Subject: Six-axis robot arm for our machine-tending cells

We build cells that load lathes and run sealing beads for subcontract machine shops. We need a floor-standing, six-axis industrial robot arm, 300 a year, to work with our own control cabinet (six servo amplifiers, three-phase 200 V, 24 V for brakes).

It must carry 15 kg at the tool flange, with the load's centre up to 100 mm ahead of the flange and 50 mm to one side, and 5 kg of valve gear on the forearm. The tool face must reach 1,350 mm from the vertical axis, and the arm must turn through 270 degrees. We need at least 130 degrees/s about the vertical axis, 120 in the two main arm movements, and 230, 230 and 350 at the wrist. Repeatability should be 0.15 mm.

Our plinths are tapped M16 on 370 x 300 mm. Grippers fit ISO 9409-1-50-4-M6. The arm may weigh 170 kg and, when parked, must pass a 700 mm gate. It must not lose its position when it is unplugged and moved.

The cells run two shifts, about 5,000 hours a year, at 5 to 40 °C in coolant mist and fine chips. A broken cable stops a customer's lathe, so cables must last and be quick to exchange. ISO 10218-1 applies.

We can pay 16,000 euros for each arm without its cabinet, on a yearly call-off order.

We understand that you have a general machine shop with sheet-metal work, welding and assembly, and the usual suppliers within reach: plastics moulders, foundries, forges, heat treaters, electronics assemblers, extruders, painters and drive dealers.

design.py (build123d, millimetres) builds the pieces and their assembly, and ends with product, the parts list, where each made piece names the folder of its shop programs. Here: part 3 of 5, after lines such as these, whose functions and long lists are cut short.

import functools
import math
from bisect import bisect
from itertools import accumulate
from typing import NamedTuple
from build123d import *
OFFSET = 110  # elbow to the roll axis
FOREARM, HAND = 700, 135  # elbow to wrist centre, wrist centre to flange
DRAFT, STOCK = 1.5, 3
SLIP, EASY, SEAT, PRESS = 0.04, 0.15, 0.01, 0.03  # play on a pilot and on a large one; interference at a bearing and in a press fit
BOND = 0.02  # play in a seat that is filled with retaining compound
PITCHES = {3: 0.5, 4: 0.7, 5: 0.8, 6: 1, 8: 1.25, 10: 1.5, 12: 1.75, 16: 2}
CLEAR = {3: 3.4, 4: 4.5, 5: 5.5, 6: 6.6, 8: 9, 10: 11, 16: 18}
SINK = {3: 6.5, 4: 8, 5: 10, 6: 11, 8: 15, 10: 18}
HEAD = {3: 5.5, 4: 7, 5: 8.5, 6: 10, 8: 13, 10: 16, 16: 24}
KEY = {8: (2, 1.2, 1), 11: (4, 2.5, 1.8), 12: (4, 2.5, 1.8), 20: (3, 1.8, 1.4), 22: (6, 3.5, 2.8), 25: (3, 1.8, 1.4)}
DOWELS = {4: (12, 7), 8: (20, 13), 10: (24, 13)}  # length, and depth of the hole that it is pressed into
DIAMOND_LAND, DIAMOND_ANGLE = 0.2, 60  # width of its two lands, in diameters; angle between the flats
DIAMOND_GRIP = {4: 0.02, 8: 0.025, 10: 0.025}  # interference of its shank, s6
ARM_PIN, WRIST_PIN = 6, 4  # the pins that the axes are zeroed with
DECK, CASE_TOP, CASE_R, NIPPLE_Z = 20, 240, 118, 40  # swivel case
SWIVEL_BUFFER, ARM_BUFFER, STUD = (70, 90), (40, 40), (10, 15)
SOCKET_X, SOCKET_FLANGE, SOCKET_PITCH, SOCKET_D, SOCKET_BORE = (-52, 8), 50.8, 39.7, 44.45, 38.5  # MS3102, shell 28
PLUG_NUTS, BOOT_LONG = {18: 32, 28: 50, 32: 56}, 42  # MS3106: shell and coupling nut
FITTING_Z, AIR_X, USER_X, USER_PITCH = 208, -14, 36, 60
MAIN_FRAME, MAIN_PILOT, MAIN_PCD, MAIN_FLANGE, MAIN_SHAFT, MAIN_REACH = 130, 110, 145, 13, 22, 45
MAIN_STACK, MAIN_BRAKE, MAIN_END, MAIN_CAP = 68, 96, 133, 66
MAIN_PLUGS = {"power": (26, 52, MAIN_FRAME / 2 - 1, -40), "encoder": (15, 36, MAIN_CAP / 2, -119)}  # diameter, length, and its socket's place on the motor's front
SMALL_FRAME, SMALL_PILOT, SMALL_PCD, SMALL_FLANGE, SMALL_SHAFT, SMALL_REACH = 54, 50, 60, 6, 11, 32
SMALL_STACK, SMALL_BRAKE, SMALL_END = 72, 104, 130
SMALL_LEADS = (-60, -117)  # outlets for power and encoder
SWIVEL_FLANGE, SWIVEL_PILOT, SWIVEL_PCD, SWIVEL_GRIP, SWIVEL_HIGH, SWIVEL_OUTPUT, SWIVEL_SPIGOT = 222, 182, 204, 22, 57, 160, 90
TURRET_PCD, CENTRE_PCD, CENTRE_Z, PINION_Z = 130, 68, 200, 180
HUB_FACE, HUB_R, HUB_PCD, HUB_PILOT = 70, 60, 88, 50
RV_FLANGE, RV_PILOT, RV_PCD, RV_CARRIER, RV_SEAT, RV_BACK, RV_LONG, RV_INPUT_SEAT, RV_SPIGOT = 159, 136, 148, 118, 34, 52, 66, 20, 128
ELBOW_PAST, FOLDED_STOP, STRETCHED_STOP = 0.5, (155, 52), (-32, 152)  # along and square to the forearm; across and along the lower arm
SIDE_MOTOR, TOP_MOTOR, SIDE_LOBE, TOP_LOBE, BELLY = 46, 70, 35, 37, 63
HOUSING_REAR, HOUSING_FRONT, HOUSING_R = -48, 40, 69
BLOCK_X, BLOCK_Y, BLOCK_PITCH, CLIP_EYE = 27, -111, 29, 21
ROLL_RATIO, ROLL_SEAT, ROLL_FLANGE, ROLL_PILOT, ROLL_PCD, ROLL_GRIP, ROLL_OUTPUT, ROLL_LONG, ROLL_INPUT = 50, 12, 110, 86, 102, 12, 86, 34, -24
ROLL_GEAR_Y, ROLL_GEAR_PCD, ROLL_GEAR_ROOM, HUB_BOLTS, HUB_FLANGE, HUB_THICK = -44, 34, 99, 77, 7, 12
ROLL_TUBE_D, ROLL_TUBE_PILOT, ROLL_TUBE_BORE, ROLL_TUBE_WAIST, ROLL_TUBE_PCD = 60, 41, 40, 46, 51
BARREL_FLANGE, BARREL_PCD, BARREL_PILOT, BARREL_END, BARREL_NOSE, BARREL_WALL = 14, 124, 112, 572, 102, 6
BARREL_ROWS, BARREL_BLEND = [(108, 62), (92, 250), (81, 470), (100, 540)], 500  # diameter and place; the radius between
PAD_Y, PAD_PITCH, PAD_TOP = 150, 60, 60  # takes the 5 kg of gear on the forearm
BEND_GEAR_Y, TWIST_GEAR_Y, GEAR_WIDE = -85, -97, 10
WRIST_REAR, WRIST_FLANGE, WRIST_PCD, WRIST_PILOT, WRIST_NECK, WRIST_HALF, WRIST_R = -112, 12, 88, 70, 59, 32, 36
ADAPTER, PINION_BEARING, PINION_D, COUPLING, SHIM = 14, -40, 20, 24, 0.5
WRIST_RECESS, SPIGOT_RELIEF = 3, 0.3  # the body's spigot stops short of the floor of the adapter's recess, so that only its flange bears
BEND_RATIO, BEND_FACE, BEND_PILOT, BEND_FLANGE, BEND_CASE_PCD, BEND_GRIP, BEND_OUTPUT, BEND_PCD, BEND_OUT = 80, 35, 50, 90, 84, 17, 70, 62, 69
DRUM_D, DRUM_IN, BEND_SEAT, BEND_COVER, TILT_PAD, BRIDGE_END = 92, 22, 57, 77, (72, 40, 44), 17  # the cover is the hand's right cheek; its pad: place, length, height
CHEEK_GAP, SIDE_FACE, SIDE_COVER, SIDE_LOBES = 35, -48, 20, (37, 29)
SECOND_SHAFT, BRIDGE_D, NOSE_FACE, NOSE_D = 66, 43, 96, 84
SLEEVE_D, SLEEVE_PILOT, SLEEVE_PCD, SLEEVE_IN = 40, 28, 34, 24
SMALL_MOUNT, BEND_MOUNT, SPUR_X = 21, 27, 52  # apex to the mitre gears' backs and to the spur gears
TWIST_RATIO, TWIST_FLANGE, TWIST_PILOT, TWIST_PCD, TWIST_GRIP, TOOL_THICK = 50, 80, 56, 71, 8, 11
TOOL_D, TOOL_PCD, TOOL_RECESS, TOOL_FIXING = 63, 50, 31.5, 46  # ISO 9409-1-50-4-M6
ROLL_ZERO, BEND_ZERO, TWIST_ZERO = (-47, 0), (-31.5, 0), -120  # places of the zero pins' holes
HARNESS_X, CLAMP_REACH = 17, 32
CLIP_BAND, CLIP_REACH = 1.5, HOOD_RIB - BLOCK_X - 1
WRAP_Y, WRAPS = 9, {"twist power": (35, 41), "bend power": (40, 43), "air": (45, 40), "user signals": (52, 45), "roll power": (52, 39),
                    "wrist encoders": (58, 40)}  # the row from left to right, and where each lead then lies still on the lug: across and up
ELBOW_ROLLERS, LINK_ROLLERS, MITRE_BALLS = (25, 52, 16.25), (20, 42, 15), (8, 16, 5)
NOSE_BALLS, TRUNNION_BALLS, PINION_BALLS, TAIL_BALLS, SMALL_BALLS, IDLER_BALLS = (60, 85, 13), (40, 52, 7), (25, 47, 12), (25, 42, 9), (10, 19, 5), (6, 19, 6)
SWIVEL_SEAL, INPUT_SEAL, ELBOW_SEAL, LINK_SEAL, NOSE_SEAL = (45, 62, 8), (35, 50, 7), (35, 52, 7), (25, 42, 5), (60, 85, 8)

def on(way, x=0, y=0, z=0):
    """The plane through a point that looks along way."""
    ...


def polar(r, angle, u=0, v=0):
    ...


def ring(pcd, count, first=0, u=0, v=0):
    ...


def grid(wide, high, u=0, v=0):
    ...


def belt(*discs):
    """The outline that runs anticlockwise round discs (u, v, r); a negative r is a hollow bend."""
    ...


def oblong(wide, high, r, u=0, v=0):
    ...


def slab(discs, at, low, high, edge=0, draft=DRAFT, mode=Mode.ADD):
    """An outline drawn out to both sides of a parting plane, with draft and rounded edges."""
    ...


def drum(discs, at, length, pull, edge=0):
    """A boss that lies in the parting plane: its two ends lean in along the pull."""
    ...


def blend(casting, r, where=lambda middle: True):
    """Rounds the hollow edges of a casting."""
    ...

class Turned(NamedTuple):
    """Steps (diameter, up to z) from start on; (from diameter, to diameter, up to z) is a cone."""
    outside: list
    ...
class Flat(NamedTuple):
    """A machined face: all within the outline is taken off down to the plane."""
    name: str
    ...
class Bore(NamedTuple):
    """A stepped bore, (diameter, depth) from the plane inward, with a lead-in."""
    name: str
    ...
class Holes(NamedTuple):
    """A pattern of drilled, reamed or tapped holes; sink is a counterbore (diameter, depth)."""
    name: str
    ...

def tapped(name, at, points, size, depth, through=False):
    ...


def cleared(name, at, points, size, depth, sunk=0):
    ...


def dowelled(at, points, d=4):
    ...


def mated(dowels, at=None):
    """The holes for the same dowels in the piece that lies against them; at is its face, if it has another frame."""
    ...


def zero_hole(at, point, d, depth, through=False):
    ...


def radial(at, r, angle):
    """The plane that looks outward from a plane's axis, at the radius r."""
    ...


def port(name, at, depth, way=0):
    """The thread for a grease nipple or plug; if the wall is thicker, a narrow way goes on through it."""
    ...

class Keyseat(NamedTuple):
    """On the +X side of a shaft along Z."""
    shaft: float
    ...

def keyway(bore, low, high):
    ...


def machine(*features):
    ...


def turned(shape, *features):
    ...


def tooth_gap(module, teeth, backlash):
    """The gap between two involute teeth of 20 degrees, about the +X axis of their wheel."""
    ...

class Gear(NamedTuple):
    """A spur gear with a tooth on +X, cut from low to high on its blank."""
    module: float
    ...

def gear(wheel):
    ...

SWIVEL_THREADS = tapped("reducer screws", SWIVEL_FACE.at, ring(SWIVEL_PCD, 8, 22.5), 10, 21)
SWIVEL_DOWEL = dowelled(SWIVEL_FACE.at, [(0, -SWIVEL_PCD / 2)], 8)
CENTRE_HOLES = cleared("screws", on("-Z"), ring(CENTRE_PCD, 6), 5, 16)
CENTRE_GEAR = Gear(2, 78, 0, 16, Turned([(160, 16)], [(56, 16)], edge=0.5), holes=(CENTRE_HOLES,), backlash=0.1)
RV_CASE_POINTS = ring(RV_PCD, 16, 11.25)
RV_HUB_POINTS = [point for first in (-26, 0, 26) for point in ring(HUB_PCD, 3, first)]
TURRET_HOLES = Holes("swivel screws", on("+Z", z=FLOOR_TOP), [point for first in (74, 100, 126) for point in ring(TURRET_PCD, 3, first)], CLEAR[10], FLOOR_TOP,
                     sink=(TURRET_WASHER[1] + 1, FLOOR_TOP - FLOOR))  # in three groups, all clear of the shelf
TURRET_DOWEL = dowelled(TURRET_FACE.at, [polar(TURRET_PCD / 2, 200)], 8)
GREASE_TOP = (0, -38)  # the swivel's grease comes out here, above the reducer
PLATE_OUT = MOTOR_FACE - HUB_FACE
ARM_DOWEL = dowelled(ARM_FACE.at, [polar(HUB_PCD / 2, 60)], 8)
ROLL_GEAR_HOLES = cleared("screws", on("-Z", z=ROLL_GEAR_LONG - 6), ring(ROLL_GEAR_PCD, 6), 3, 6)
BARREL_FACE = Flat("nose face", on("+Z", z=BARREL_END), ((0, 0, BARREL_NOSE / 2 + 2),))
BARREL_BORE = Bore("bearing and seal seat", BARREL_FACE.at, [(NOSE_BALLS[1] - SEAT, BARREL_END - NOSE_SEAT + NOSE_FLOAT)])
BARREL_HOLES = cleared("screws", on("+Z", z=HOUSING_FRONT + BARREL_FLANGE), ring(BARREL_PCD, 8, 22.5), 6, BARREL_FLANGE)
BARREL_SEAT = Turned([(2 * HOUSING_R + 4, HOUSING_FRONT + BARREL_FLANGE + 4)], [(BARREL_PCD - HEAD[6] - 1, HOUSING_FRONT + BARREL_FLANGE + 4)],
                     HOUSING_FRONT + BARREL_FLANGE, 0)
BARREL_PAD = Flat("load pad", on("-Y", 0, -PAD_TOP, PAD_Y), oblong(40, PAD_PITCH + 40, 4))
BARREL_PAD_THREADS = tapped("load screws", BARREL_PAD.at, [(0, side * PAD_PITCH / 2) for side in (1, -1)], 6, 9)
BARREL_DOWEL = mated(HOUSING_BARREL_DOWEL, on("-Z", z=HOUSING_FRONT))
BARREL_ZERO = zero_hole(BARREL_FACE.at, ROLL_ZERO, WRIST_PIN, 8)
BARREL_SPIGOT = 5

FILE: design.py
@functools.cache
def barrel_shape():
    (root, start), (swell, end) = BARREL_ROWS[0], BARREL_ROWS[-1]
    top = HOUSING_FRONT + BARREL_FLANGE
    with BuildPart() as shape:
        with BuildSketch(Plane.XZ):
            with BuildLine():
                FilletPolyline(*[(d / 2, z) for d, z in BARREL_ROWS], radius=BARREL_BLEND)
                Polyline((swell / 2, end), (BARREL_NOSE / 2, end + 10), (BARREL_NOSE / 2, BARREL_END + STOCK), (0, BARREL_END + STOCK),
                         (0, HOUSING_FRONT - BARREL_SPIGOT - STOCK),
                         (BARREL_PILOT / 2 + 2, HOUSING_FRONT - BARREL_SPIGOT - STOCK), (BARREL_PILOT / 2 + 2, HOUSING_FRONT - STOCK), (HOUSING_R, HOUSING_FRONT - STOCK),
                         (HOUSING_R, top + 2), (root / 2 + 1, top + STOCK), (root / 2, start))
            make_face()
        revolve(axis=Axis.Z)
        slab(oblong(32, PAD_PITCH + 28, 8, 0, PAD_Y), on("-Y", y=-40), 0, PAD_TOP + STOCK - 40, draft=5)
        slab(oblong(34, ARM_BUFFER[0] + 8, 10, 0, -FOLDED_STOP[0]), on("+Y", y=35), 0, OFFSET - FOLDED_STOP[1] - 35, draft=5)
        blend(shape, 3, lambda middle: middle.Z > start)
    return shape.part


@functools.cache
def barrel_room():
    (root, start), (swell, end) = BARREL_ROWS[0], BARREL_ROWS[-1]
    mouth = NOSE_BALLS[1] / 2 - STOCK
    with BuildPart() as room:
        with BuildSketch(Plane.XZ):
            with BuildLine():
                FilletPolyline(*[(d / 2 - BARREL_WALL, z) for d, z in BARREL_ROWS[:-1]], (mouth, end), radius=BARREL_BLEND)
                Polyline((mouth, end), (mouth, BARREL_END + 40), (0, BARREL_END + 40), (0, 0), (root / 2 - BARREL_WALL, 0), (root / 2 - BARREL_WALL, start))
            make_face()
        revolve(axis=Axis.Z)
        stop = FOLDED_STOP[0]  # a ring inside carries the blow of the elbow's buffer
        Turned([(root, stop + 26)], [(92, 77, stop - 14), (77, stop + 14), (77, 92, stop + 26)], stop - 26, 0).spin(mode=Mode.SUBTRACT)
    return room.part

def make_barrel():
    with BuildPart() as barrel:
        add(barrel_shape())
        add(barrel_room(), mode=Mode.SUBTRACT)
        Turned([(2 * HOUSING_R + 4, HOUSING_FRONT)], [(0, HOUSING_FRONT - BARREL_SPIGOT), (BARREL_PILOT - EASY, HOUSING_FRONT)],
               HOUSING_FRONT - BARREL_SPIGOT - 2 * STOCK, 0).spin(mode=Mode.SUBTRACT)
        BARREL_SEAT.spin(mode=Mode.SUBTRACT)
        machine(BARREL_FACE, BARREL_BORE, BARREL_HOLES, BARREL_PAD, BARREL_PAD_THREADS, BARREL_DOWEL, BARREL_ZERO)
    return barrel.part


HUB_START = ROLL_SEAT + ROLL_LONG
TUBE_START, TUBE_END, TUBE_LAND = HUB_START + HUB_THICK, FOREARM + WRIST_REAR - ADAPTER, 30
ROLL_HUB = Turned([(ROLL_TUBE_PILOT - SLIP, HUB_START), (ROLL_OUTPUT, HUB_START + HUB_FLANGE), (ROLL_TUBE_D + 4, TUBE_START), (ROLL_TUBE_PILOT - SLIP, TUBE_START + 4)],
                  [(32, TUBE_START + 4)], HUB_START - 3)
ROLL_HUB_HOLES = cleared("reducer screws", on("+Z", z=HUB_START + HUB_FLANGE), ring(HUB_BOLTS, 16, 11.25), 4, HUB_FLANGE)
ROLL_HUB_DOWEL = Holes("dowel", on("-Z", z=HUB_START), [(HUB_BOLTS / 2, 0)], 4, HUB_FLANGE, "ream")
ROLL_HUB_TUBE_HOLES = Holes("tube screws", on("-Z", z=HUB_START), ring(ROLL_TUBE_PCD, 8), CLEAR[5], HUB_THICK, sink=(9, 5.5))
ROLL_TUBE = Turned([(ROLL_TUBE_D, TUBE_START + TUBE_LAND - 10), (ROLL_TUBE_D, ROLL_TUBE_WAIST, TUBE_START + TUBE_LAND + 10), (ROLL_TUBE_WAIST, TUBE_END - TUBE_LAND - 20),
                    (ROLL_TUBE_WAIST, ROLL_TUBE_D - BOND, TUBE_END - TUBE_LAND), (ROLL_TUBE_D - BOND, TUBE_END)],
                   [(ROLL_TUBE_PILOT, TUBE_START + 6), (ROLL_TUBE_PILOT, ROLL_TUBE_BORE, TUBE_START + 7), (ROLL_TUBE_BORE, TUBE_END - 7),
                    (ROLL_TUBE_BORE, ROLL_TUBE_PILOT, TUBE_END - 6), (ROLL_TUBE_PILOT, TUBE_END)], TUBE_START, 0.5)
ROLL_TUBE_THREADS = [tapped("screws", on(way, z=z), ring(ROLL_TUBE_PCD, 8), 5, 13) for way, z in (("-Z", TUBE_START), ("+Z", TUBE_END))]
ROLL_TUBE_DOWELS = [dowelled(threads.at, [polar(ROLL_TUBE_PCD / 2, 22.5)]) for threads in ROLL_TUBE_THREADS]
WRIST_START = TUBE_END + ADAPTER - WRIST_RECESS
WRIST_ADAPTER = Turned([(ROLL_TUBE_PILOT - SLIP, TUBE_END), (BARREL_NOSE, TUBE_END + ADAPTER)], [(27.5, WRIST_START - 2), (34, WRIST_START), (WRIST_PILOT, TUBE_END + ADAPTER)],
                       TUBE_END - 4, 0.5)  # its bore holds up the bend shaft while the wrist is off
ADAPTER_HOLES = Holes("tube screws", on("+Z", z=WRIST_START), ring(ROLL_TUBE_PCD, 8), CLEAR[5], ADAPTER - WRIST_RECESS, sink=(9, 5.5))
WRIST_POINTS = [point for first in (20, 90, 160) for point in ring(WRIST_PCD, 2, first)]  # a driver passes the bend reducer's flange
ADAPTER_THREADS = tapped("wrist screws", on("+Z", z=TUBE_END + ADAPTER), WRIST_POINTS, 6, ADAPTER, True)
ADAPTER_DOWEL = dowelled(ADAPTER_THREADS.at, [(WRIST_PCD / 2, 0)])
ADAPTER_ZERO = zero_hole(ADAPTER_THREADS.at, ROLL_ZERO, WRIST_PIN, ADAPTER, True)

# The wrist has two short shafts of its own. They slide into keyed sockets in the long ones, so that its six screws free it
SPACER_START, SPACER_END = WRIST_START + PINION_BALLS[2], FOREARM + PINION_BEARING - PINION_BALLS[2]
PINION_SPACER = Turned([(PINION_BALLS[1] - 0.1, SPACER_END)], [(41, SPACER_END)], SPACER_START)
PINION_START, PINION_END, MITRE_SEAT, SMALL_SEAT = WRIST_START - COUPLING, FOREARM - SMALL_MOUNT, MITRE_BALLS[1] + BOND, SMALL_BALLS[1] + BOND
PINION_SHAFT = Turned([(PINION_D - SLIP, WRIST_START), (25 + SEAT, SPACER_START), (30, SPACER_END), (25 + SEAT, FOREARM + PINION_BEARING), (PINION_D - BOND, PINION_END)],
                      [(MITRE_SEAT, PINION_START + MITRE_BALLS[2]), (13, PINION_END - MITRE_BALLS[2]), (MITRE_SEAT, PINION_END)], PINION_START)
PINION_SHAFT_KEYS = [Keyseat(PINION_D, PINION_START + 14, 10), Keyseat(PINION_D, FOREARM + PINION_BEARING + 6, 10)]
MITRE_START = PINION_START - 20
MITRE_SHAFT = Turned([(5, 8 - SLIP, MITRE_START + 4), (8 - SLIP, PINION_START), (8 + SEAT, PINION_START + MITRE_BALLS[2]), (10, PINION_END - MITRE_BALLS[2]),
                      (8 + SEAT, PINION_END), (8 - BOND, FOREARM - 10)], start=MITRE_START)  # the bearing seats are m5
MITRE_SHAFT_KEYS = [Keyseat(8, MITRE_START + 9), Keyseat(8, PINION_END + 5.5)]

BEND_SHAFT_END, TWIST_SHAFT_END = WRIST_START - 2, PINION_START - 3
BEND_SOCKET, TWIST_SOCKET = (PINION_D, BEND_SHAFT_END - COUPLING + 4, BEND_SHAFT_END), (8, MITRE_START + 2, TWIST_SHAFT_END)  # bore, and its keyway's ends
# While the wrist is off, a bush holds the twist shaft within 0.15 of the axis; at work the shaft runs clear of it. The cones of stub and socket catch 2.5
GUIDE_BUSH, GUIDE_START = (15, 19, 10), BEND_SHAFT_END - COUPLING - 11
BEND_SHAFT = Turned([(25 - BOND, ROLL_GEAR_Y), (25 + SEAT, ROLL_GEAR_Y + TAIL_BALLS[2]), (26, BEND_SHAFT_END)],
                    [(SMALL_SEAT, BEND_GEAR_Y + SMALL_BALLS[2]), (18, GUIDE_START), (GUIDE_BUSH[1] - PRESS, BEND_SHAFT_END - COUPLING),
                     (PINION_D, BEND_SHAFT_END)], BEND_GEAR_Y)
BEND_SHAFT_KEY = Keyseat(25, BEND_GEAR_Y + 15, 10)
# The twist shaft runs at 3,400 rpm. At 16 mm, and 635 between its bearing and its socket, it would not whirl under 4,800
TWIST_SHAFT = Turned([(8 - BOND, TWIST_GEAR_Y + GEAR_WIDE), (10 + SEAT, BEND_GEAR_Y + SMALL_BALLS[2]), (12, BEND_GEAR_Y + SMALL_BALLS[2] + 2), (16, GUIDE_START - 3),
                      (GUIDE_BUSH[0] - 2 * EASY, TWIST_SHAFT_END - 4), (GUIDE_BUSH[0] - 2 * EASY, 12, TWIST_SHAFT_END)],
                     [(0, MITRE_START - 2), (8, TWIST_SHAFT_END - 2), (8, 10, TWIST_SHAFT_END)], TWIST_GEAR_Y)
TWIST_SHAFT_KEY = Keyseat(8, TWIST_GEAR_Y + GEAR_WIDE / 2)


def make_roll_hub():
    return turned(ROLL_HUB, ROLL_HUB_HOLES, ROLL_HUB_TUBE_HOLES, ROLL_HUB_DOWEL, mated(ROLL_TUBE_DOWELS[0]))


def make_roll_tube():
    return turned(ROLL_TUBE, *ROLL_TUBE_THREADS, *ROLL_TUBE_DOWELS)


def make_wrist_adapter():
    return turned(WRIST_ADAPTER, ADAPTER_HOLES, ADAPTER_THREADS, ADAPTER_DOWEL, ADAPTER_ZERO, mated(ROLL_TUBE_DOWELS[1]))


def make_pinion_spacer():
    return turned(PINION_SPACER)


def make_pinion_shaft():
    return turned(PINION_SHAFT, *PINION_SHAFT_KEYS)


def make_mitre_shaft():
    return turned(MITRE_SHAFT, *MITRE_SHAFT_KEYS)


def socketed(shape, seat, socket):
    with BuildPart() as shaft:
        shape.spin()
        seat.cut()
        keyway(*socket)
    return shaft.part


def make_bend_shaft():
    return socketed(BEND_SHAFT, BEND_SHAFT_KEY, BEND_SOCKET)


def make_twist_shaft():
    return socketed(TWIST_SHAFT, TWIST_SHAFT_KEY, TWIST_SOCKET)


# ---------------------------------------------------------------- wrist; its origin is the wrist centre

UP = (0, 0, 1)
BODY_RIGHT = Flat("reducer face", on("+X", BEND_FACE), ((0, 0, DRUM_D / 2 + 1),))
BODY_LEFT = Flat("trunnion face", on("-X", -WRIST_HALF), ((0, 0, WRIST_R + 2),))
BODY_RIGHT_BORE = Bore("gear room", BODY_RIGHT.at, [(BEND_PILOT, BEND_FACE + SLEEVE_IN - 0.5)])
BODY_LEFT_BORE = Bore("trunnion pilot", BODY_LEFT.at, [(SLEEVE_PILOT, WRIST_HALF - SLEEVE_IN + 1)], 0)
SPIGOT_END = WRIST_REAR - WRIST_RECESS + SPIGOT_RELIEF
BODY_NECK_BORE = Bore("pinion bearing seat", on("-Y", y=SPIGOT_END), [(PINION_BALLS[1] + BOND, PINION_BEARING - SPIGOT_END), (PINION_BALLS[1] - 2, -SPIGOT_END - 10)])
BODY_RIGHT_THREADS = tapped("reducer screws", BODY_RIGHT.at, ring(BEND_CASE_PCD, 12, 15), 3, 9)
BODY_DOWEL = mated(ADAPTER_DOWEL, on("-Y", y=WRIST_REAR))
BODY_PIN_WAY = Holes("way for the zero pin", BODY_DOWEL.at, [ROLL_ZERO], WRIST_PIN + 1, WRIST_FLANGE)
BODY_ZERO = zero_hole(BODY_LEFT.at, BEND_ZERO, WRIST_PIN, 6)
BODY_INLET = port("grease nipple", on("+Z", z=WRIST_R), 12)
BODY_LEFT_THREADS = tapped("trunnion screws", BODY_LEFT.at, ring(SLEEVE_PCD, 6, 30), 3, WRIST_HALF - SLEEVE_IN + 0.5, True)
BODY_HOLES = cleared("flange screws", on("+Y", y=WRIST_REAR + WRIST_FLANGE), WRIST_POINTS, 6, WRIST_FLANGE)
BODY_SEAT = Turned([(BARREL_NOSE + 4, WRIST_REAR + WRIST_FLANGE + 4)], [(WRIST_PCD - HEAD[6] - 1, WRIST_REAR + WRIST_FLANGE + 4)], WRIST_REAR + WRIST_FLANGE, 0)


@functools.cache
def wrist_body_shape():
    top = WRIST_REAR + WRIST_FLANGE
    neck = [(WRIST_PILOT + 4, WRIST_REAR - STOCK), (BARREL_NOSE, top + 2), (BARREL_NOSE, WRIST_NECK + 14, top + STOCK), (WRIST_NECK + 14, WRIST_NECK, top + 16),
            (WRIST_NECK, -12)]
    with BuildPart() as shape:
        drum(((0, 0, WRIST_R),), on("+X", -WRIST_HALF - STOCK), 2 * (WRIST_HALF + STOCK), UP)
        Turned(neck, start=SPIGOT_END - STOCK, edge=0).spin(on("+Y"))
        blend(shape, 4, lambda middle: middle.Y > top + 10)
        drum(((0, 0, DRUM_D / 2),), on("+X", DRUM_IN - 1), BEND_FACE + STOCK + 1 - DRUM_IN + 1, UP)
    return shape.part


@functools.cache
def wrist_body_room():
    with BuildPart() as room:
        Turned([(44, BEND_FACE + 25)], start=STOCK - SLEEVE_IN, edge=0).spin(Plane.YZ)
        Turned([(40, 0)], start=WRIST_REAR - 30, edge=0).spin(on("+Y"))
    return room.part


def make_wrist_body():
    with BuildPart() as wrist:
        add(wrist_body_shape())
        add(wrist_body_room(), mode=Mode.SUBTRACT)
        Turned([(BARREL_NOSE + 4, WRIST_REAR)], [(0, SPIGOT_END), (WRIST_PILOT - SLIP, WRIST_REAR)], SPIGOT_END - 2 * STOCK, 0).spin(on("+Y"), Mode.SUBTRACT)
        BODY_SEAT.spin(on("+Y"), Mode.SUBTRACT)
        machine(BODY_RIGHT, BODY_LEFT, BODY_RIGHT_BORE, BODY_LEFT_BORE, BODY_NECK_BORE, BODY_RIGHT_THREADS, BODY_LEFT_THREADS, BODY_HOLES,
                BODY_DOWEL, BODY_PIN_WAY, BODY_ZERO, *BODY_INLET)
    return wrist.part


def side_case(grow=0):
    return (0, 0, SIDE_LOBES[0] + grow), (SECOND_SHAFT, 0, SIDE_LOBES[1] + grow)


SIDE_POINTS = [(y, side * z) for y, z in ((-20, 24), (24, 28), (56, 25)) for side in (1, -1)]
TILT_RIGHT = Flat("pad for the bend cover", on("+X", BEND_SEAT), oblong(TILT_PAD[1] + 4, TILT_PAD[2] + 4, 2, TILT_PAD[0]))
TILT_LEFT = Flat("side case face", on("-X", SIDE_FACE), side_case(2))
TILT_FRONT = Flat("twist reducer face", on("+Y", y=NOSE_FACE), ((0, 0, NOSE_D / 2 + 2),))
TILT_LEFT_BORE = Bore("trunnion bearing seat", TILT_LEFT.at, [(TRUNNION_BALLS[1] - SEAT, TRUNNION_BALLS[2]), (TRUNNION_BALLS[1] - 4, -SIDE_FACE - CHEEK_GAP + 1)])
TILT_SLEEVE_BORE = Bore("sleeve seat", on("-X", SIDE_FACE, SECOND_SHAFT), [(SLEEVE_D + 1, -SIDE_FACE - WRIST_HALF), (SLEEVE_PILOT, 10 - SIDE_FACE)], 0)
TILT_FRONT_BORE = Bore("twist reducer seat", TILT_FRONT.at, [(TWIST_PILOT, 6), (29, NOSE_FACE - SECOND_SHAFT)])
TILT_RIGHT_THREADS = tapped("cover screws", TILT_RIGHT.at, grid(20, 24, TILT_PAD[0]), 6, 13.5)
TILT_DOWELS = dowelled(TILT_RIGHT.at, [(TILT_PAD[0], side * 15) for side in (1, -1)])
TILT_LEFT_THREADS = tapped("cover screws", TILT_LEFT.at, SIDE_POINTS, 4, 10.2)
TILT_SLEEVE_THREADS = tapped("sleeve screws", on("-X", -WRIST_HALF, SECOND_SHAFT), ring(SLEEVE_PCD, 6, 30), 3, 10)
TILT_FRONT_THREADS = tapped("reducer screws", TILT_FRONT.at, ring(TWIST_PCD, 6, 30), 4, 9.5)
TILT_IDLER = Holes("idler pin", TILT_LEFT.at, [(SECOND_SHAFT / 2, 0)], IDLER_BALLS[0], 9, "ream", False)
TILT_ZEROS = [zero_hole(TILT_LEFT.at, BEND_ZERO, WRIST_PIN, -SIDE_FACE - CHEEK_GAP, True),
              zero_hole(radial(TILT_FRONT.at.offset(-7), NOSE_D / 2, TWIST_ZERO), (0, 0), WRIST_PIN, 7)]  # a gauge with two pins lines up nose and tool flange
TILT_WAY = Holes("grease way", TILT_RIGHT.at, [(TILT_PAD[0], 0)], 4, BEND_SEAT - 13)


@functools.cache
def tilt_housing_shape():
    with BuildPart() as shape:
        slab(oblong(BEND_SEAT + STOCK - 8, TILT_PAD[1], 4, (BEND_SEAT + STOCK + 8) / 2, TILT_PAD[0]), Plane.XY, -TILT_PAD[2] / 2, TILT_PAD[2] / 2, edge=3)
        drum(side_case(), on("+X", SIDE_FACE - STOCK), STOCK - SIDE_FACE - CHEEK_GAP, UP)
        Turned([(BRIDGE_D + 6, -WRIST_HALF), (BRIDGE_D + 6, BRIDGE_D, -WRIST_HALF + 3), (BRIDGE_D, BRIDGE_END - 4), (BRIDGE_D, BRIDGE_D - 12, BRIDGE_END)],
               start=-CHEEK_GAP - 5, edge=0).spin(on("+X", y=SECOND_SHAFT))
        Turned([(BRIDGE_D - 6, NOSE_D, NOSE_FACE - 14), (NOSE_D, NOSE_FACE + STOCK)], start=SECOND_SHAFT - 8, edge=0).spin(on("+Y"))
    return shape.part


def make_tilt_housing():
    with BuildPart() as housing:
        add(tilt_housing_shape())
        machine(TILT_RIGHT, TILT_LEFT, TILT_FRONT, TILT_DOWELS, TILT_LEFT_BORE, TILT_SLEEVE_BORE, TILT_FRONT_BORE, TILT_RIGHT_THREADS, TILT_LEFT_THREADS,
                TILT_SLEEVE_THREADS, TILT_FRONT_THREADS, TILT_IDLER, *TILT_ZEROS, TILT_WAY)
    return housing.part


# Wrist covers, sleeves, shafts and gears; z runs outward from the wrist centre
BEND_CAP, BEND_CAP_FACE, BEND_CAP_EDGE = ((0, 0, DRUM_D / 2), (TILT_PAD[0], 0, TILT_PAD[2] / 2 + 2)), on("+Z", z=BEND_COVER), 2
BEND_CAP_SEAT = Bore("reducer seat", on("-Z", z=BEND_SEAT), [(BEND_OUTPUT, BEND_OUT - BEND_SEAT)])
BEND_CAP_HOLES = [cleared("reducer screws", BEND_CAP_FACE, ring(BEND_PCD, 16, 11.25), 3, BEND_COVER - BEND_OUT, 3.2),
                  cleared("pad screws", BEND_CAP_FACE, TILT_RIGHT_THREADS.points, 6, BEND_COVER - BEND_SEAT, 6.5)]
BEND_CAP_DOWELS = mated(TILT_DOWELS, BEND_CAP_SEAT.at)
BEND_CAP_PORT = tapped("grease plug", BEND_CAP_FACE, [(0, 0)], 6, BEND_COVER - BEND_OUT, True)
BEND_CAP_INLET = port("grease nipple", on("+Z", TILT_PAD[0], 0, BEND_COVER), 6, BEND_COVER - BEND_SEAT)
SIDE_POCKET = ((0, 0, TRUNNION_BALLS[1] / 2 - 2.5), (SECOND_SHAFT, 0, 20.5))
SIDE_DEEP, SIDE_EDGE = 14, 3
SIDE_HOLES = cleared("screws", on("+Z", z=SIDE_COVER), SIDE_POINTS, 4, SIDE_COVER, 4)
SIDE_PORTS = tapped("grease inlet and outlet", SIDE_HOLES.at, [disc[:2] for disc in SIDE_POCKET], 6, SIDE_COVER - SIDE_DEEP, True)
SIDE_PIN_WAY = Holes("way for the zero pin", SIDE_HOLES.at, [BEND_ZERO], WRIST_PIN + 1, SIDE_COVER)
SLEEVE = Turned([(SLEEVE_PILOT - SLIP / 2, WRIST_HALF), (SLEEVE_D - BOND, -SIDE_FACE)],
                [(SMALL_SEAT, SLEEVE_IN + SMALL_BALLS[2]), (16, -SIDE_FACE - SMALL_BALLS[2]), (SMALL_SEAT, -SIDE_FACE)], SLEEVE_IN, 0.3)
SLEEVE_HOLES = cleared("screws", on("+Z", z=-SIDE_FACE), ring(SLEEVE_PCD, 6, 30), 3, -SIDE_FACE - WRIST_HALF)
CROSS_SHAFT = Turned([(8 - BOND, SMALL_MOUNT), (12.5, SLEEVE_IN), (10 + SEAT, -SIDE_FACE), (8 - BOND, SPUR_X + 8)], start=10, edge=0.3)
CROSS_SHAFT_KEYS = [Keyseat(8, SMALL_MOUNT - 5.5), Keyseat(8, SPUR_X + 3)]
SIDE_GEAR = Gear(1.5, 22, SPUR_X, SPUR_X + 8, Turned([(12.5, SPUR_X), (36, SPUR_X + 8)], [(8, SPUR_X + 8)], -SIDE_FACE, 0.3), 8, backlash=0.08)
IDLER_GEAR = Gear(1.5, 22, SPUR_X, SPUR_X + 8, Turned([(36, SPUR_X + 8)], [(IDLER_BALLS[1] - SEAT, SPUR_X + IDLER_BALLS[2]), (15, SPUR_X + 8)], SPUR_X, 0.3),
                  backlash=0.08)
IDLER_PIN = Turned([(6 + PRESS, -SIDE_FACE), (9, SPUR_X), (6 - BOND, SPUR_X + IDLER_BALLS[2])], start=-SIDE_FACE - 8, edge=0.3)
TOOL_FLANGE = Turned([(20 - SLIP, HAND - TOOL_THICK), (TOOL_D, HAND)], [(0, HAND - 6), (TOOL_RECESS, HAND)], HAND - TOOL_THICK - 3, 0.5)
TOOL_FACE = on("+Z", z=HAND)
TOOL_THREADS = tapped("tool screws", TOOL_FACE, ring(TOOL_PCD, 4, 45), 6, TOOL_THICK, True)
TOOL_DOWEL = Holes("tool dowel", TOOL_FACE, [polar(TOOL_PCD / 2, -90)], 6, TOOL_THICK, "ream")
TOOL_HOLES = Holes("screws", TOOL_FACE, ring(TOOL_FIXING, 4, 22.5), CLEAR[5], TOOL_THICK, sink=(9.5, 6))
FLANGE_DOWEL = dowelled(on("-Z", z=HAND - TOOL_THICK), [(TOOL_FIXING / 2 + 1, 0)])
FLANGE_ZERO = zero_hole(radial(TOOL_FACE.offset(-TOOL_THICK / 2), TOOL_D / 2, TWIST_ZERO), (0, 0), WRIST_PIN, 7)
FLANGE_OUTLET = port("grease outlet", TOOL_FACE.offset(-6), TOOL_THICK - 3)


def make_bend_cover():
    with BuildPart() as cover:
        extrude(Pos(0, 0, BEND_SEAT) * belt(*BEND_CAP), BEND_COVER - BEND_SEAT)
        chamfer(cover.faces().sort_by(Axis.Z)[-1].edges(), BEND_CAP_EDGE)
        machine(BEND_CAP_SEAT, *BEND_CAP_HOLES, BEND_CAP_DOWELS, BEND_CAP_PORT, *BEND_CAP_INLET)
    return cover.part


def make_side_cover():
    with BuildPart() as cover:
        extrude(belt(*side_case()), SIDE_COVER)
        chamfer(cover.faces().sort_by(Axis.Z)[-1].edges(), SIDE_EDGE / 2)
        extrude(belt(*SIDE_POCKET), SIDE_DEEP, mode=Mode.SUBTRACT)
        machine(SIDE_HOLES, SIDE_PORTS, SIDE_PIN_WAY)
    return cover.part


def make_bearing_sleeve():
    return turned(SLEEVE, SLEEVE_HOLES)


def make_cross_shaft():
    return turned(CROSS_SHAFT, *CROSS_SHAFT_KEYS)


def make_side_gear():
    return gear(SIDE_GEAR)


def make_idler_gear():
    return gear(IDLER_GEAR)


def make_idler_pin():
    return turned(IDLER_PIN)


def make_tool_flange():
    return turned(TOOL_FLANGE, TOOL_THREADS, TOOL_DOWEL, TOOL_HOLES, FLANGE_DOWEL, FLANGE_ZERO, *FLANGE_OUTLET)


# ---------------------------------------------------------------- bought pieces

def make_screw(d, length):
    """ISO 4762."""
    with BuildPart() as screw:
        Turned([(d - 1.2 * PITCHES[d], d, 0.6 * PITCHES[d] - length), (d, 0), (HEAD[d], 0.9 * d), (HEAD[d], HEAD[d] - 0.2 * d, d)], start=-length, edge=0).spin()
        with BuildSketch(Plane.XY.offset(d)):
            RegularPolygon(0.4 * d, 6, major_radius=False)
        extrude(amount=-0.55 * d, mode=Mode.SUBTRACT)
    return screw.part


def make_set_screw(d, length):
    """ISO 4026."""
    with BuildPart() as screw:
        Turned([(0.75 * d, d, 0.125 * d - length), (d, 0)], start=-length, edge=0).spin()
        with BuildSketch():
            RegularPolygon(d / 4, 6, major_radius=False)
        extrude(amount=-0.4 * length, mode=Mode.SUBTRACT)
    return screw.part


def make_bearing(size, tapered=False):
    """Inner ring with its raceway, and outer ring with the balls or rollers; a cone's large end is up."""
    bore, outside, width = size
    low, high = (bore + (outside - bore) * part for part in ((0.22, 0.42) if tapered else (0.34, 0.2)))
    race = [(low, high, width)] if tapered else [(low, 0.25 * width), (low, high, 0.35 * width), (high, 0.65 * width), (high, low, 0.75 * width), (low, width)]
    room = [(*(d + 0.1 for d in step[:-1]), step[-1]) for step in race]
    return turned(Turned(race, [(bore, width)], edge=0.2)), turned(Turned([(outside, width)], room, edge=0.3))


def make_seal(size):
    bore, outside, width = size
    return turned(Turned([(outside, width)], [(bore + 1.5, 1.5), (bore + 1.5, bore, 2.5), (bore, 3), (bore, bore + 4, width)], edge=0.4))


def make_lock_nut(thread, outside, width):
    with BuildPart() as nut:
        Turned([(outside, width - 1.5), (outside, outside - 3, width)], [(thread, width)], edge=0.3).spin()
        with PolarLocations(outside / 2, 4):
            Box(4, 4, 3 * width, mode=Mode.SUBTRACT)
    return nut.part


def make_key(shaft, length):
    with BuildPart() as key:
        with BuildSketch():
            SlotOverall(length - 0.1, KEY[shaft][0] - 0.02)
        extrude(amount=KEY[shaft][0])
    return key.part


def make_diamond_dowel(d):
    """Its round shank is pressed in. Four flats leave its head a land toward +Y and one toward -Y."""
    length, depth = DOWELS[d]
    shank, land, slope = depth - 1, DIAMOND_LAND * d, math.tan(math.radians(DIAMOND_ANGLE / 2))
    tip = (math.sqrt(d * d - land * land) + land / slope) / 2
    with BuildPart() as pin:
        Turned([(d + DIAMOND_GRIP[d], shank), (d - SLIP, length)]).spin()
        with BuildSketch(Plane.XY.offset(shank)):
            Circle(d)
            Polygon((tip * slope, 0), (0, tip), (-tip * slope, 0), (0, -tip), align=None, mode=Mode.SUBTRACT)
        extrude(amount=length - shank, mode=Mode.SUBTRACT)
    return pin.part


def make_nipple():
    with BuildPart() as nipple:
        Turned([(6, 0), (5, 6), (4.4, 7), (4.4, 6.5, 8.5), (6.5, 9.5), (6.5, 4, 11)], start=-4, edge=0).spin()
        with BuildSketch():
            RegularPolygon(3.5, 6, major_radius=False)
        extrude(amount=3.5)
    return nipple.part


def make_flush_nipple():
    with BuildPart() as nipple:
        with BuildSketch():
            RegularPolygon(3.5, 6, major_radius=False)
        extrude(amount=3)
        Turned([(6, 0)], start=-4).spin()
        Turned([(2, 6, 3)], start=1, edge=0).spin(mode=Mode.SUBTRACT)
    return nipple.part


def motor_frame(frame, pcd, corner, notch, low, high):
    """The square stack of a motor, with a flute behind each flange screw."""
    with BuildSketch(Plane.XY.offset(low)) as stack:
        Rectangle(frame, frame)
        Circle(corner, mode=Mode.INTERSECT)
        with PolarLocations(pcd / 2 + notch, 4, 45):
            SlotOverall(4 * notch, 2 * notch, mode=Mode.SUBTRACT)
    extrude(stack.sketch, high - low)


MAIN_HOLES = cleared("screws", on("-Z", z=-MAIN_FLANGE), ring(MAIN_PCD, 4, 45), 8, MAIN_FLANGE)
MAIN_SHAFT_THREAD = tapped("input gear screw", on("+Z", z=MAIN_REACH), [(0, 0)], 6, 16)


def make_main_stator():
    with BuildPart() as stator:
        slab(oblong(MAIN_FRAME, MAIN_FRAME, 18), Plane.XY, -MAIN_FLANGE, 0, draft=0)
        Turned([(MAIN_PILOT - SLIP / 2, 4)]).spin()
        motor_frame(MAIN_FRAME - 2, MAIN_PCD, 77, 9, -MAIN_STACK, -MAIN_FLANGE)
        with Locations((0, 0, -(MAIN_STACK + MAIN_FLANGE) / 2)):
            with GridLocations(MAIN_FRAME - 2, 14, 2, 5):
                Box(5, 4, MAIN_STACK - MAIN_FLANGE, mode=Mode.SUBTRACT)
        Turned([(70, -9), (25.1, 4)], start=-MAIN_STACK, edge=0).spin(mode=Mode.SUBTRACT)
        machine(MAIN_HOLES)
    return stator.part


def make_main_brake():
    with BuildPart() as brake:
        motor_frame(MAIN_FRAME - 2, MAIN_PCD, 77, 9, -MAIN_BRAKE, -MAIN_STACK)
        Turned([(108, 156, 14 - MAIN_BRAKE), (156, -MAIN_STACK - 1), (156, 150, -MAIN_STACK)], start=-MAIN_BRAKE, edge=0).spin(mode=Mode.INTERSECT)
        Turned([(15.1, -86.3), (82, -81.7), (15.1, -MAIN_STACK)], start=-MAIN_BRAKE, edge=0).spin(mode=Mode.SUBTRACT)
    return brake.part


def make_main_encoder():
    with BuildPart() as encoder:
        Turned([(MAIN_CAP - 4, MAIN_CAP, 2 - MAIN_END), (MAIN_CAP, -MAIN_BRAKE - 5), (MAIN_CAP + 10, -MAIN_BRAKE)], [(0, 4 - MAIN_END), (MAIN_CAP - 8, -MAIN_BRAKE)],
               -MAIN_END).spin()
    return encoder.part


def make_main_rotor():
    with BuildPart() as rotor:
        Turned([(44, -120), (15, -86), (80, -82), (15, 4 - MAIN_STACK), (69, -12), (25, 4), (MAIN_SHAFT, MAIN_REACH)], start=-122, edge=0.3).spin()
        Keyseat(MAIN_SHAFT, 26, 32).cut(Mode.ADD)
        machine(MAIN_SHAFT_THREAD)
    return rotor.part


PLUG_THREAD, PLUG_GRIP = 3, 6  # so much thinner than its plug is a motor's socket, and so far the plug's nut goes onto it


def mouth(kind):
    """The mouth of a motor's angled socket, which stands on z = 0 and looks along +X."""
    d = MAIN_PLUGS[kind][0]
    return on("+X", d / 2 + PLUG_GRIP + 1, 0, d / 2 + 2)


def make_motor_socket(kind):
    d, at = MAIN_PLUGS[kind][0] - PLUG_THREAD, mouth(kind)
    with BuildPart() as socket:
        slab(oblong(d + 2, d + 2, 3), Plane.XY, 0, at.origin.Z + d / 2 + 0.5, edge=2, draft=0)
        Turned([(d, 0)], start=-at.origin.X).spin(at)
    return socket.part


def make_motor_plug(kind):
    """Its nut is screwed onto the socket, whose mouth lies at the origin; the contacts are left out"""
    d, length, *_ = MAIN_PLUGS[kind]
    return turned(Turned([(d, 0.3 * length), (d - 3, 0.8 * length), (d - 3, 0.6 * d, length)], [(d - PLUG_THREAD, 0), (0, length)], -PLUG_GRIP))


SMALL_HOLES = cleared("screws", on("-Z", z=-SMALL_FLANGE), ring(SMALL_PCD, 4, 45), 4, SMALL_FLANGE)


def make_small_stator():
    with BuildPart() as stator:
        with BuildSketch():
            Rectangle(SMALL_FRAME, SMALL_FRAME)
            Circle(SIDE_LOBE - 0.7, mode=Mode.INTERSECT)
        extrude(amount=-SMALL_FLANGE)
        Turned([(SMALL_PILOT - SLIP, 2.5)]).spin()
        motor_frame(SMALL_FRAME - 3, SMALL_PCD, 29.5, 4, -SMALL_STACK, -SMALL_FLANGE)
        Turned([(11, 7)]).spin(on("+Y", 0, 23, SMALL_LEADS[0]))
        Turned([(28, -6), (12.1, 3)], start=-SMALL_STACK, edge=0).spin(mode=Mode.SUBTRACT)
        machine(SMALL_HOLES)
    return stator.part


def make_small_brake():
    with BuildPart() as brake:
        motor_frame(SMALL_FRAME - 4, SMALL_PCD, 28.5, 4, -SMALL_BRAKE, -SMALL_STACK)
        Turned([(8.1, -90.3), (37, -86.7), (8.1, -SMALL_STACK)], start=-SMALL_BRAKE, edge=0).spin(mode=Mode.SUBTRACT)
    return brake.part


def make_small_encoder():
    with BuildPart() as encoder:
        motor_frame(SMALL_FRAME - 3, SMALL_PCD, 27.5, 4, -SMALL_END, -SMALL_BRAKE)
        chamfer(encoder.faces().sort_by(Axis.Z)[0].edges(), 1)
        Turned([(8, 7)]).spin(on("+Y", 0, 23, SMALL_LEADS[1]))
        Turned([(40, -SMALL_BRAKE)], start=3 - SMALL_END, edge=0).spin(mode=Mode.SUBTRACT)
    return encoder.part


def make_small_rotor():
    with BuildPart() as rotor:
        Turned([(28, -116), (8, -90), (36, -87), (8, 4 - SMALL_STACK), (27, -9), (12, 2.5), (SMALL_SHAFT, SMALL_REACH)], start=-118, edge=0.3).spin()
        Keyseat(SMALL_SHAFT, 19, 24).cut(Mode.ADD)
    return rotor.part


# Each reducer is drawn as case, output and input; its bearings, seals and teeth are inside
SWIVEL_CASE_HOLES = cleared("screws", on("+Z", z=SWIVEL_GRIP), SWIVEL_THREADS.points, 10, SWIVEL_GRIP)
SWIVEL_OUTPUT_THREADS = tapped("turret screws", on("+Z", z=SWIVEL_HIGH), TURRET_HOLES.points, 10, 22)
SWIVEL_INPUT_FACE = CENTRE_Z + CENTRE_GEAR.high - CASE_TOP
SWIVEL_INPUT_THREADS = tapped("gear screws", on("-Z", z=SWIVEL_INPUT_FACE), CENTRE_HOLES.points, 5, 10, True)

def make_swivel_reducer():
    case = Turned([(SWIVEL_PILOT - SLIP, 0), (SWIVEL_FLANGE, SWIVEL_GRIP), (SWIVEL_PILOT, 50)], [(60.1, -13.3), (SWIVEL_OUTPUT + 0.1, 50)], -15, 0.8)
    output = Turned([(SWIVEL_OUTPUT, SWIVEL_HIGH), (SWIVEL_SPIGOT - SLIP, SWIVEL_HIGH + 5)], [(60.1, 46), (48, SWIVEL_HIGH + 5)], -13, 0.8)
    drive = Turned([(56 - SLIP, SWIVEL_INPUT_FACE), (80, -15.3), (60, 45)], [(48, 45)], SWIVEL_INPUT_FACE - 6)
    way = Holes("grease way", on("+Z", z=SWIVEL_HIGH + 5), [GREASE_TOP], 8, SWIVEL_HIGH + 18)
    return (turned(case, SWIVEL_CASE_HOLES, mated(SWIVEL_DOWEL, on("-Z"))), turned(output, SWIVEL_OUTPUT_THREADS, mated(TURRET_DOWEL, SWIVEL_OUTPUT_THREADS.at), way),
            turned(drive, SWIVEL_INPUT_THREADS))


RV_CASE_HOLES = cleared("screws", on("+Z", z=RV_BACK), RV_CASE_POINTS, 6, RV_BACK - RV_SEAT)
RV_HUB_HOLES = cleared("screws", on("+Z", z=RV_LONG), RV_HUB_POINTS, 10, RV_LONG, 12)


def make_main_reducer():
    case = Turned([(RV_PILOT - SLIP, RV_SEAT), (RV_FLANGE, RV_BACK), (RV_SPIGOT - SLIP / 2, RV_LONG - 2)], [(RV_CARRIER + 0.1, RV_LONG - 2)], 6, 0.8)
    output = Turned([(HUB_PILOT - SLIP, 0), (RV_CARRIER, RV_LONG)], [(12, 12), (20.1, 32), (INPUT_SEAL[0] + 1, RV_LONG)], -5, 0.8)
    with BuildPart() as drive:
        Turned([(20, 33), (INPUT_SEAL[0], PLATE_OUT - 5)], [(SINK[6], RV_INPUT_SEAT), (CLEAR[6], PLATE_OUT - MAIN_REACH), (MAIN_SHAFT + 0.02, PLATE_OUT - 5)], 13).spin()
        keyway(MAIN_SHAFT, PLATE_OUT - MAIN_REACH, PLATE_OUT)
    return turned(case, RV_CASE_HOLES), turned(output, RV_HUB_HOLES, mated(ARM_DOWEL, on("-Z"))), drive.part


ROLL_CASE_HOLES = cleared("screws", on("+Z", z=ROLL_GRIP), ring(ROLL_PCD, 8), 4, ROLL_GRIP)
ROLL_OUTPUT_THREADS = tapped("hub screws", on("+Z", z=ROLL_LONG), ROLL_HUB_HOLES.points, 4, 10)
ROLL_INPUT_THREADS = tapped("gear screws", on("-Z", z=ROLL_INPUT), ROLL_GEAR_HOLES.points, 3, 7)


def make_roll_reducer():
    case = Turned([(ROLL_PILOT - SLIP, 0), (ROLL_FLANGE, ROLL_GRIP), (92, 19.5)], [(40.1, -4), (80.1, 19.5)], -10)
    output = Turned([(80, 20), (ROLL_OUTPUT, ROLL_LONG)], [(ROLL_TUBE_PILOT, ROLL_LONG)], -3.7)
    drive = Turned([(40 - SLIP, ROLL_LONG - 5)], [(28, ROLL_LONG - 5)], ROLL_INPUT)
    return turned(case, ROLL_CASE_HOLES), turned(output, ROLL_OUTPUT_THREADS, mated(ROLL_HUB_DOWEL, on("+Z", z=ROLL_LONG))), turned(drive, ROLL_INPUT_THREADS)


BEND_INPUT_KEY, TWIST_INPUT_KEY = Keyseat(12, BEND_MOUNT - 4.7), Keyseat(8, SECOND_SHAFT + SMALL_MOUNT - 5.5)
BEND_CASE_HOLES = cleared("screws", on("+Z", z=BEND_FACE + BEND_GRIP), BODY_RIGHT_THREADS.points, 3, BEND_GRIP)
BEND_OUTPUT_THREADS = tapped("cover screws", on("+Z", z=BEND_OUT), BEND_CAP_HOLES[0].points, 3, 8)


def make_bend_reducer():
    end = BEND_FACE + BEND_GRIP
    case = Turned([(BEND_PILOT - SLIP, BEND_FACE), (BEND_FLANGE, end)], [(16.1, BEND_FACE + 4), (64.1, end)], BEND_FACE - 4)
    output = Turned([(64, end + 0.5), (BEND_OUTPUT - SLIP, BEND_OUT)], [(30.1, BEND_OUT)], BEND_FACE + 4.3)
    drive = Turned([(12 - BOND, BEND_MOUNT), (16, BEND_FACE + 4.3), (30, BEND_OUT - 2)], start=17.5, edge=0.3)
    return turned(case, BEND_CASE_HOLES), turned(output, BEND_OUTPUT_THREADS), turned(drive, BEND_INPUT_KEY)


TWIST_CASE_HOLES = cleared("screws", on("+Z", z=NOSE_FACE + TWIST_GRIP), TILT_FRONT_THREADS.points, 4, TWIST_GRIP)
TWIST_OUTPUT_THREADS = tapped("flange screws", on("+Z", z=HAND - TOOL_THICK), TOOL_HOLES.points, 5, 13)


def make_twist_reducer():
    end = HAND - TOOL_THICK
    case = Turned([(TWIST_PILOT - SLIP, NOSE_FACE), (TWIST_FLANGE, NOSE_FACE + TWIST_GRIP), (TOOL_D, end - 2)], [(16.1, NOSE_FACE + 4), (56.1, end - 2)], NOSE_FACE - 5)
    output = Turned([(56, end)], [(16.1, NOSE_FACE + 7), (30.1, end - 8), (6, end - 4), (20, end)], NOSE_FACE + 4.3)
    drive = Turned([(8 - BOND, SECOND_SHAFT + SMALL_MOUNT), (16, NOSE_FACE + 7.2), (30, end - 8.2)], start=SECOND_SHAFT + 10, edge=0.3)
    return turned(case, TWIST_CASE_HOLES), turned(output, TWIST_OUTPUT_THREADS, mated(FLANGE_DOWEL)), turned(drive, TWIST_INPUT_KEY)


def make_mitre(teeth, face, bore, hub, mount, module=1.5):
    """A straight mitre gear with its apex at the origin and a tooth on +X; the shim behind it sets the mesh."""
    r, slant = module * teeth / 2, math.sqrt(0.5)
    toe = 1 - face * slant / r
    tip, heel = ((r + depth * module * slant, r - depth * module * slant) for depth in (1, -2.5))
    back_cone = Plane((0, 0, 2 * r), x_dir=(1, 0, -1), z_dir=(1, 0, 1)) * tooth_gap(module, teeth / slant, 0.06)
    gap = loft([scale(back_cone, factor, about=(0, 0, 0)) for factor in (toe - 0.1, 1.1)], ruled=True)
    with BuildPart() as mitre:
        with BuildSketch(Plane.XZ):
            Polygon((bore / 2, heel[1] * toe), (heel[0] * toe, heel[1] * toe), (tip[0] * toe, tip[1] * toe), tip, heel, (hub / 2, heel[1]), (hub / 2, mount - SHIM),
                    (bore / 2, mount - SHIM), align=None)
        revolve(axis=Axis.Z)
        with PolarLocations(0, teeth, 180 / teeth):
            add(gap, mode=Mode.SUBTRACT)
        keyway(bore, 0, mount)
    return mitre.part


def make_shim(bore, outside):
    return turned(Turned([(outside, 0)], [(bore + 0.05, 0)], -SHIM, 0))


SOCKET_HOLES = cleared("screws", on("+Z", z=3), grid(SOCKET_PITCH, SOCKET_PITCH), 3, 3)


def make_socket(pins):
    """Its insert stands back behind pins, or forward with holes for them; the contacts are left out"""
    with BuildPart() as socket:
        slab(oblong(SOCKET_FLANGE, SOCKET_FLANGE, 4), Plane.XY, 0, 3, draft=0)
        Turned([(SOCKET_D, 22)], [(0, 8), (SOCKET_BORE, 22)], -16).spin()
        if not pins:
            Turned([(SOCKET_BORE - 6, 21)], start=8).spin()
        machine(SOCKET_HOLES)
    return socket.part


def make_dust_cap():
    return turned(Turned([(52, 25), (52, 49, 26.5)], [(SOCKET_D - 0.1, 22), (0, 26.5)], 8))


def make_plug(shell, cable, pins):
    """A round plug with coupling nut, back shell and cable clamp; its cable leaves the origin toward -Z. Its barrel goes into a socket, and its nut over it."""
    d = PLUG_NUTS[shell]
    size = d / PLUG_NUTS[28]
    with BuildPart() as plug:
        Turned([(0.56 * d, 0.35 * d), (0.7 * d, 0.55 * d), (0.7 * d, 0.85 * d, 0.75 * d), (0.85 * d, 1.2 * d), (d, 1.8 * d)],
               [(cable, 0.9 * d), (0, 1.56 * d), (SOCKET_D * size, 1.8 * d)], edge=0.8).spin()
        Turned([((SOCKET_BORE - 0.3) * size, 1.84 * d)], [((SOCKET_BORE - 5.5) * size * pins, 1.84 * d)], 1.56 * d).spin()
        with Locations((0, 0, 1.45 * d)):
            with PolarLocations(d / 2, 12):
                Box(3, 0.08 * d, 0.4 * d, mode=Mode.SUBTRACT)
    return plug.part


def make_plug_boot():
    d = PLUG_NUTS[32]
    return turned(Turned([(26, 36, 0), (36, 0.35 * d)], [(22, 0), (0.56 * d - 1, 0.35 * d)], -BOOT_LONG, 0.6))


USER_HOLES = cleared("screws", on("+Z", z=4), [(side * USER_PITCH / 2, 0) for side in (1, -1)], 3, 4)


def make_user_socket():
    with BuildPart() as socket:
        slab(oblong(USER_PITCH + 10, 24, 3), Plane.XY, 0, 4, draft=0)
        slab(oblong(45, 17, 2), Plane.XY, -12, 16, draft=0)
        slab(oblong(39, 11, 2), on("+Z", z=16), -8, 0, draft=0, mode=Mode.SUBTRACT)
        machine(USER_HOLES)
    return socket.part


def make_air_coupling():
    with BuildPart() as coupling:
        Turned([(14, 4), (17, 18)], [(4, 8), (8, 18)], -16).spin()
        with BuildSketch():
            RegularPolygon(9.5, 6, major_radius=False)
            Circle(5, mode=Mode.SUBTRACT)
        extrude(amount=4)
    return coupling.part


def make_air_nut():
    with BuildPart() as nut:
        with BuildSketch():
            RegularPolygon(9.5, 6, major_radius=False)
            Circle(7, mode=Mode.SUBTRACT)
        extrude(amount=4)
    return nut.part


BLOCK_THREADS = tapped("screws", on("-Z"), [(side * BLOCK_PITCH / 2, 0) for side in (1, -1)], 3, 7)


BLOCK_PORTS = [Holes("motor ports", on("-Y", y=-13), [(-11, 16), (0, 16), (-11, 6)], 6, 4), Holes("encoder ports", on("-Y", y=-13), [(11, 16), (11, 6), (0, 6)], 4, 4),
               Holes("harness port", on("-Z", z=-6), [(0, 0)], 14, 5)]
BLOCK_PLUGS = [(9, 8, 8), (7, 6, 8), (23, 20, 22)]


def make_junction_block():
    with BuildPart() as block:
        slab(oblong(35, 26, 3), Plane.XY, 0, 22, edge=1.5, draft=0)
        slab(oblong(21.5, 17.5, 2), Plane.XY, -6, 0, draft=0)
        machine(BLOCK_THREADS, *BLOCK_PORTS)
    return block.part


def make_block_plug(k):
    """Its contacts and its key are left out"""
    (wide, high, length), ports = BLOCK_PLUGS[k], BLOCK_PORTS[k]
    with BuildPart() as plug:
        slab(oblong(wide, high, 1.5), Plane.XY, 0, length, edge=0.5, draft=0)
        Turned([(ports.d, 0)], start=0.5 - ports.depth).spin()
    return plug.part


def make_harness_clamp():
    with BuildPart() as clamp:
        slab(((0, 0, 8), (-20, 0, 8)), Plane.XY, 0, 2, draft=0)
        Turned([(CLIP_EYE + 4, 14)]).spin(on("+Z", -CLAMP_REACH))
        machine(cleared("screw", on("+Z", z=2), [(0, 0)], 6, 2), Holes("eye", on("+Z", z=14), [(-CLAMP_REACH, 0)], CLIP_EYE, 14))
    return clamp.part


def clip_eye(d, along=0):
    return -CLIP_REACH, along, d / 2 + CLIP_BAND


def make_p_clip(d):
    with BuildPart() as clip:
        Turned([(d + 2 * CLIP_BAND, 6)], [(d, 6)], -6, 0.3).spin(on("+Y", *clip_eye(d)))
        slab(oblong(CLIP_REACH + 6, 11, 1, 3 - CLIP_REACH / 2), Plane.XY, 0, CLIP_BAND - 0.1, draft=0)
        machine(cleared("screw", on("+Z", z=CLIP_BAND), [(0, 0)], 5, CLIP_BAND))
    return clip.part


ROW_PLACES = {lead: k - (len(WRAPS) - 1) / 2 for k, lead in enumerate(WRAPS)}  # in steps from the row's middle
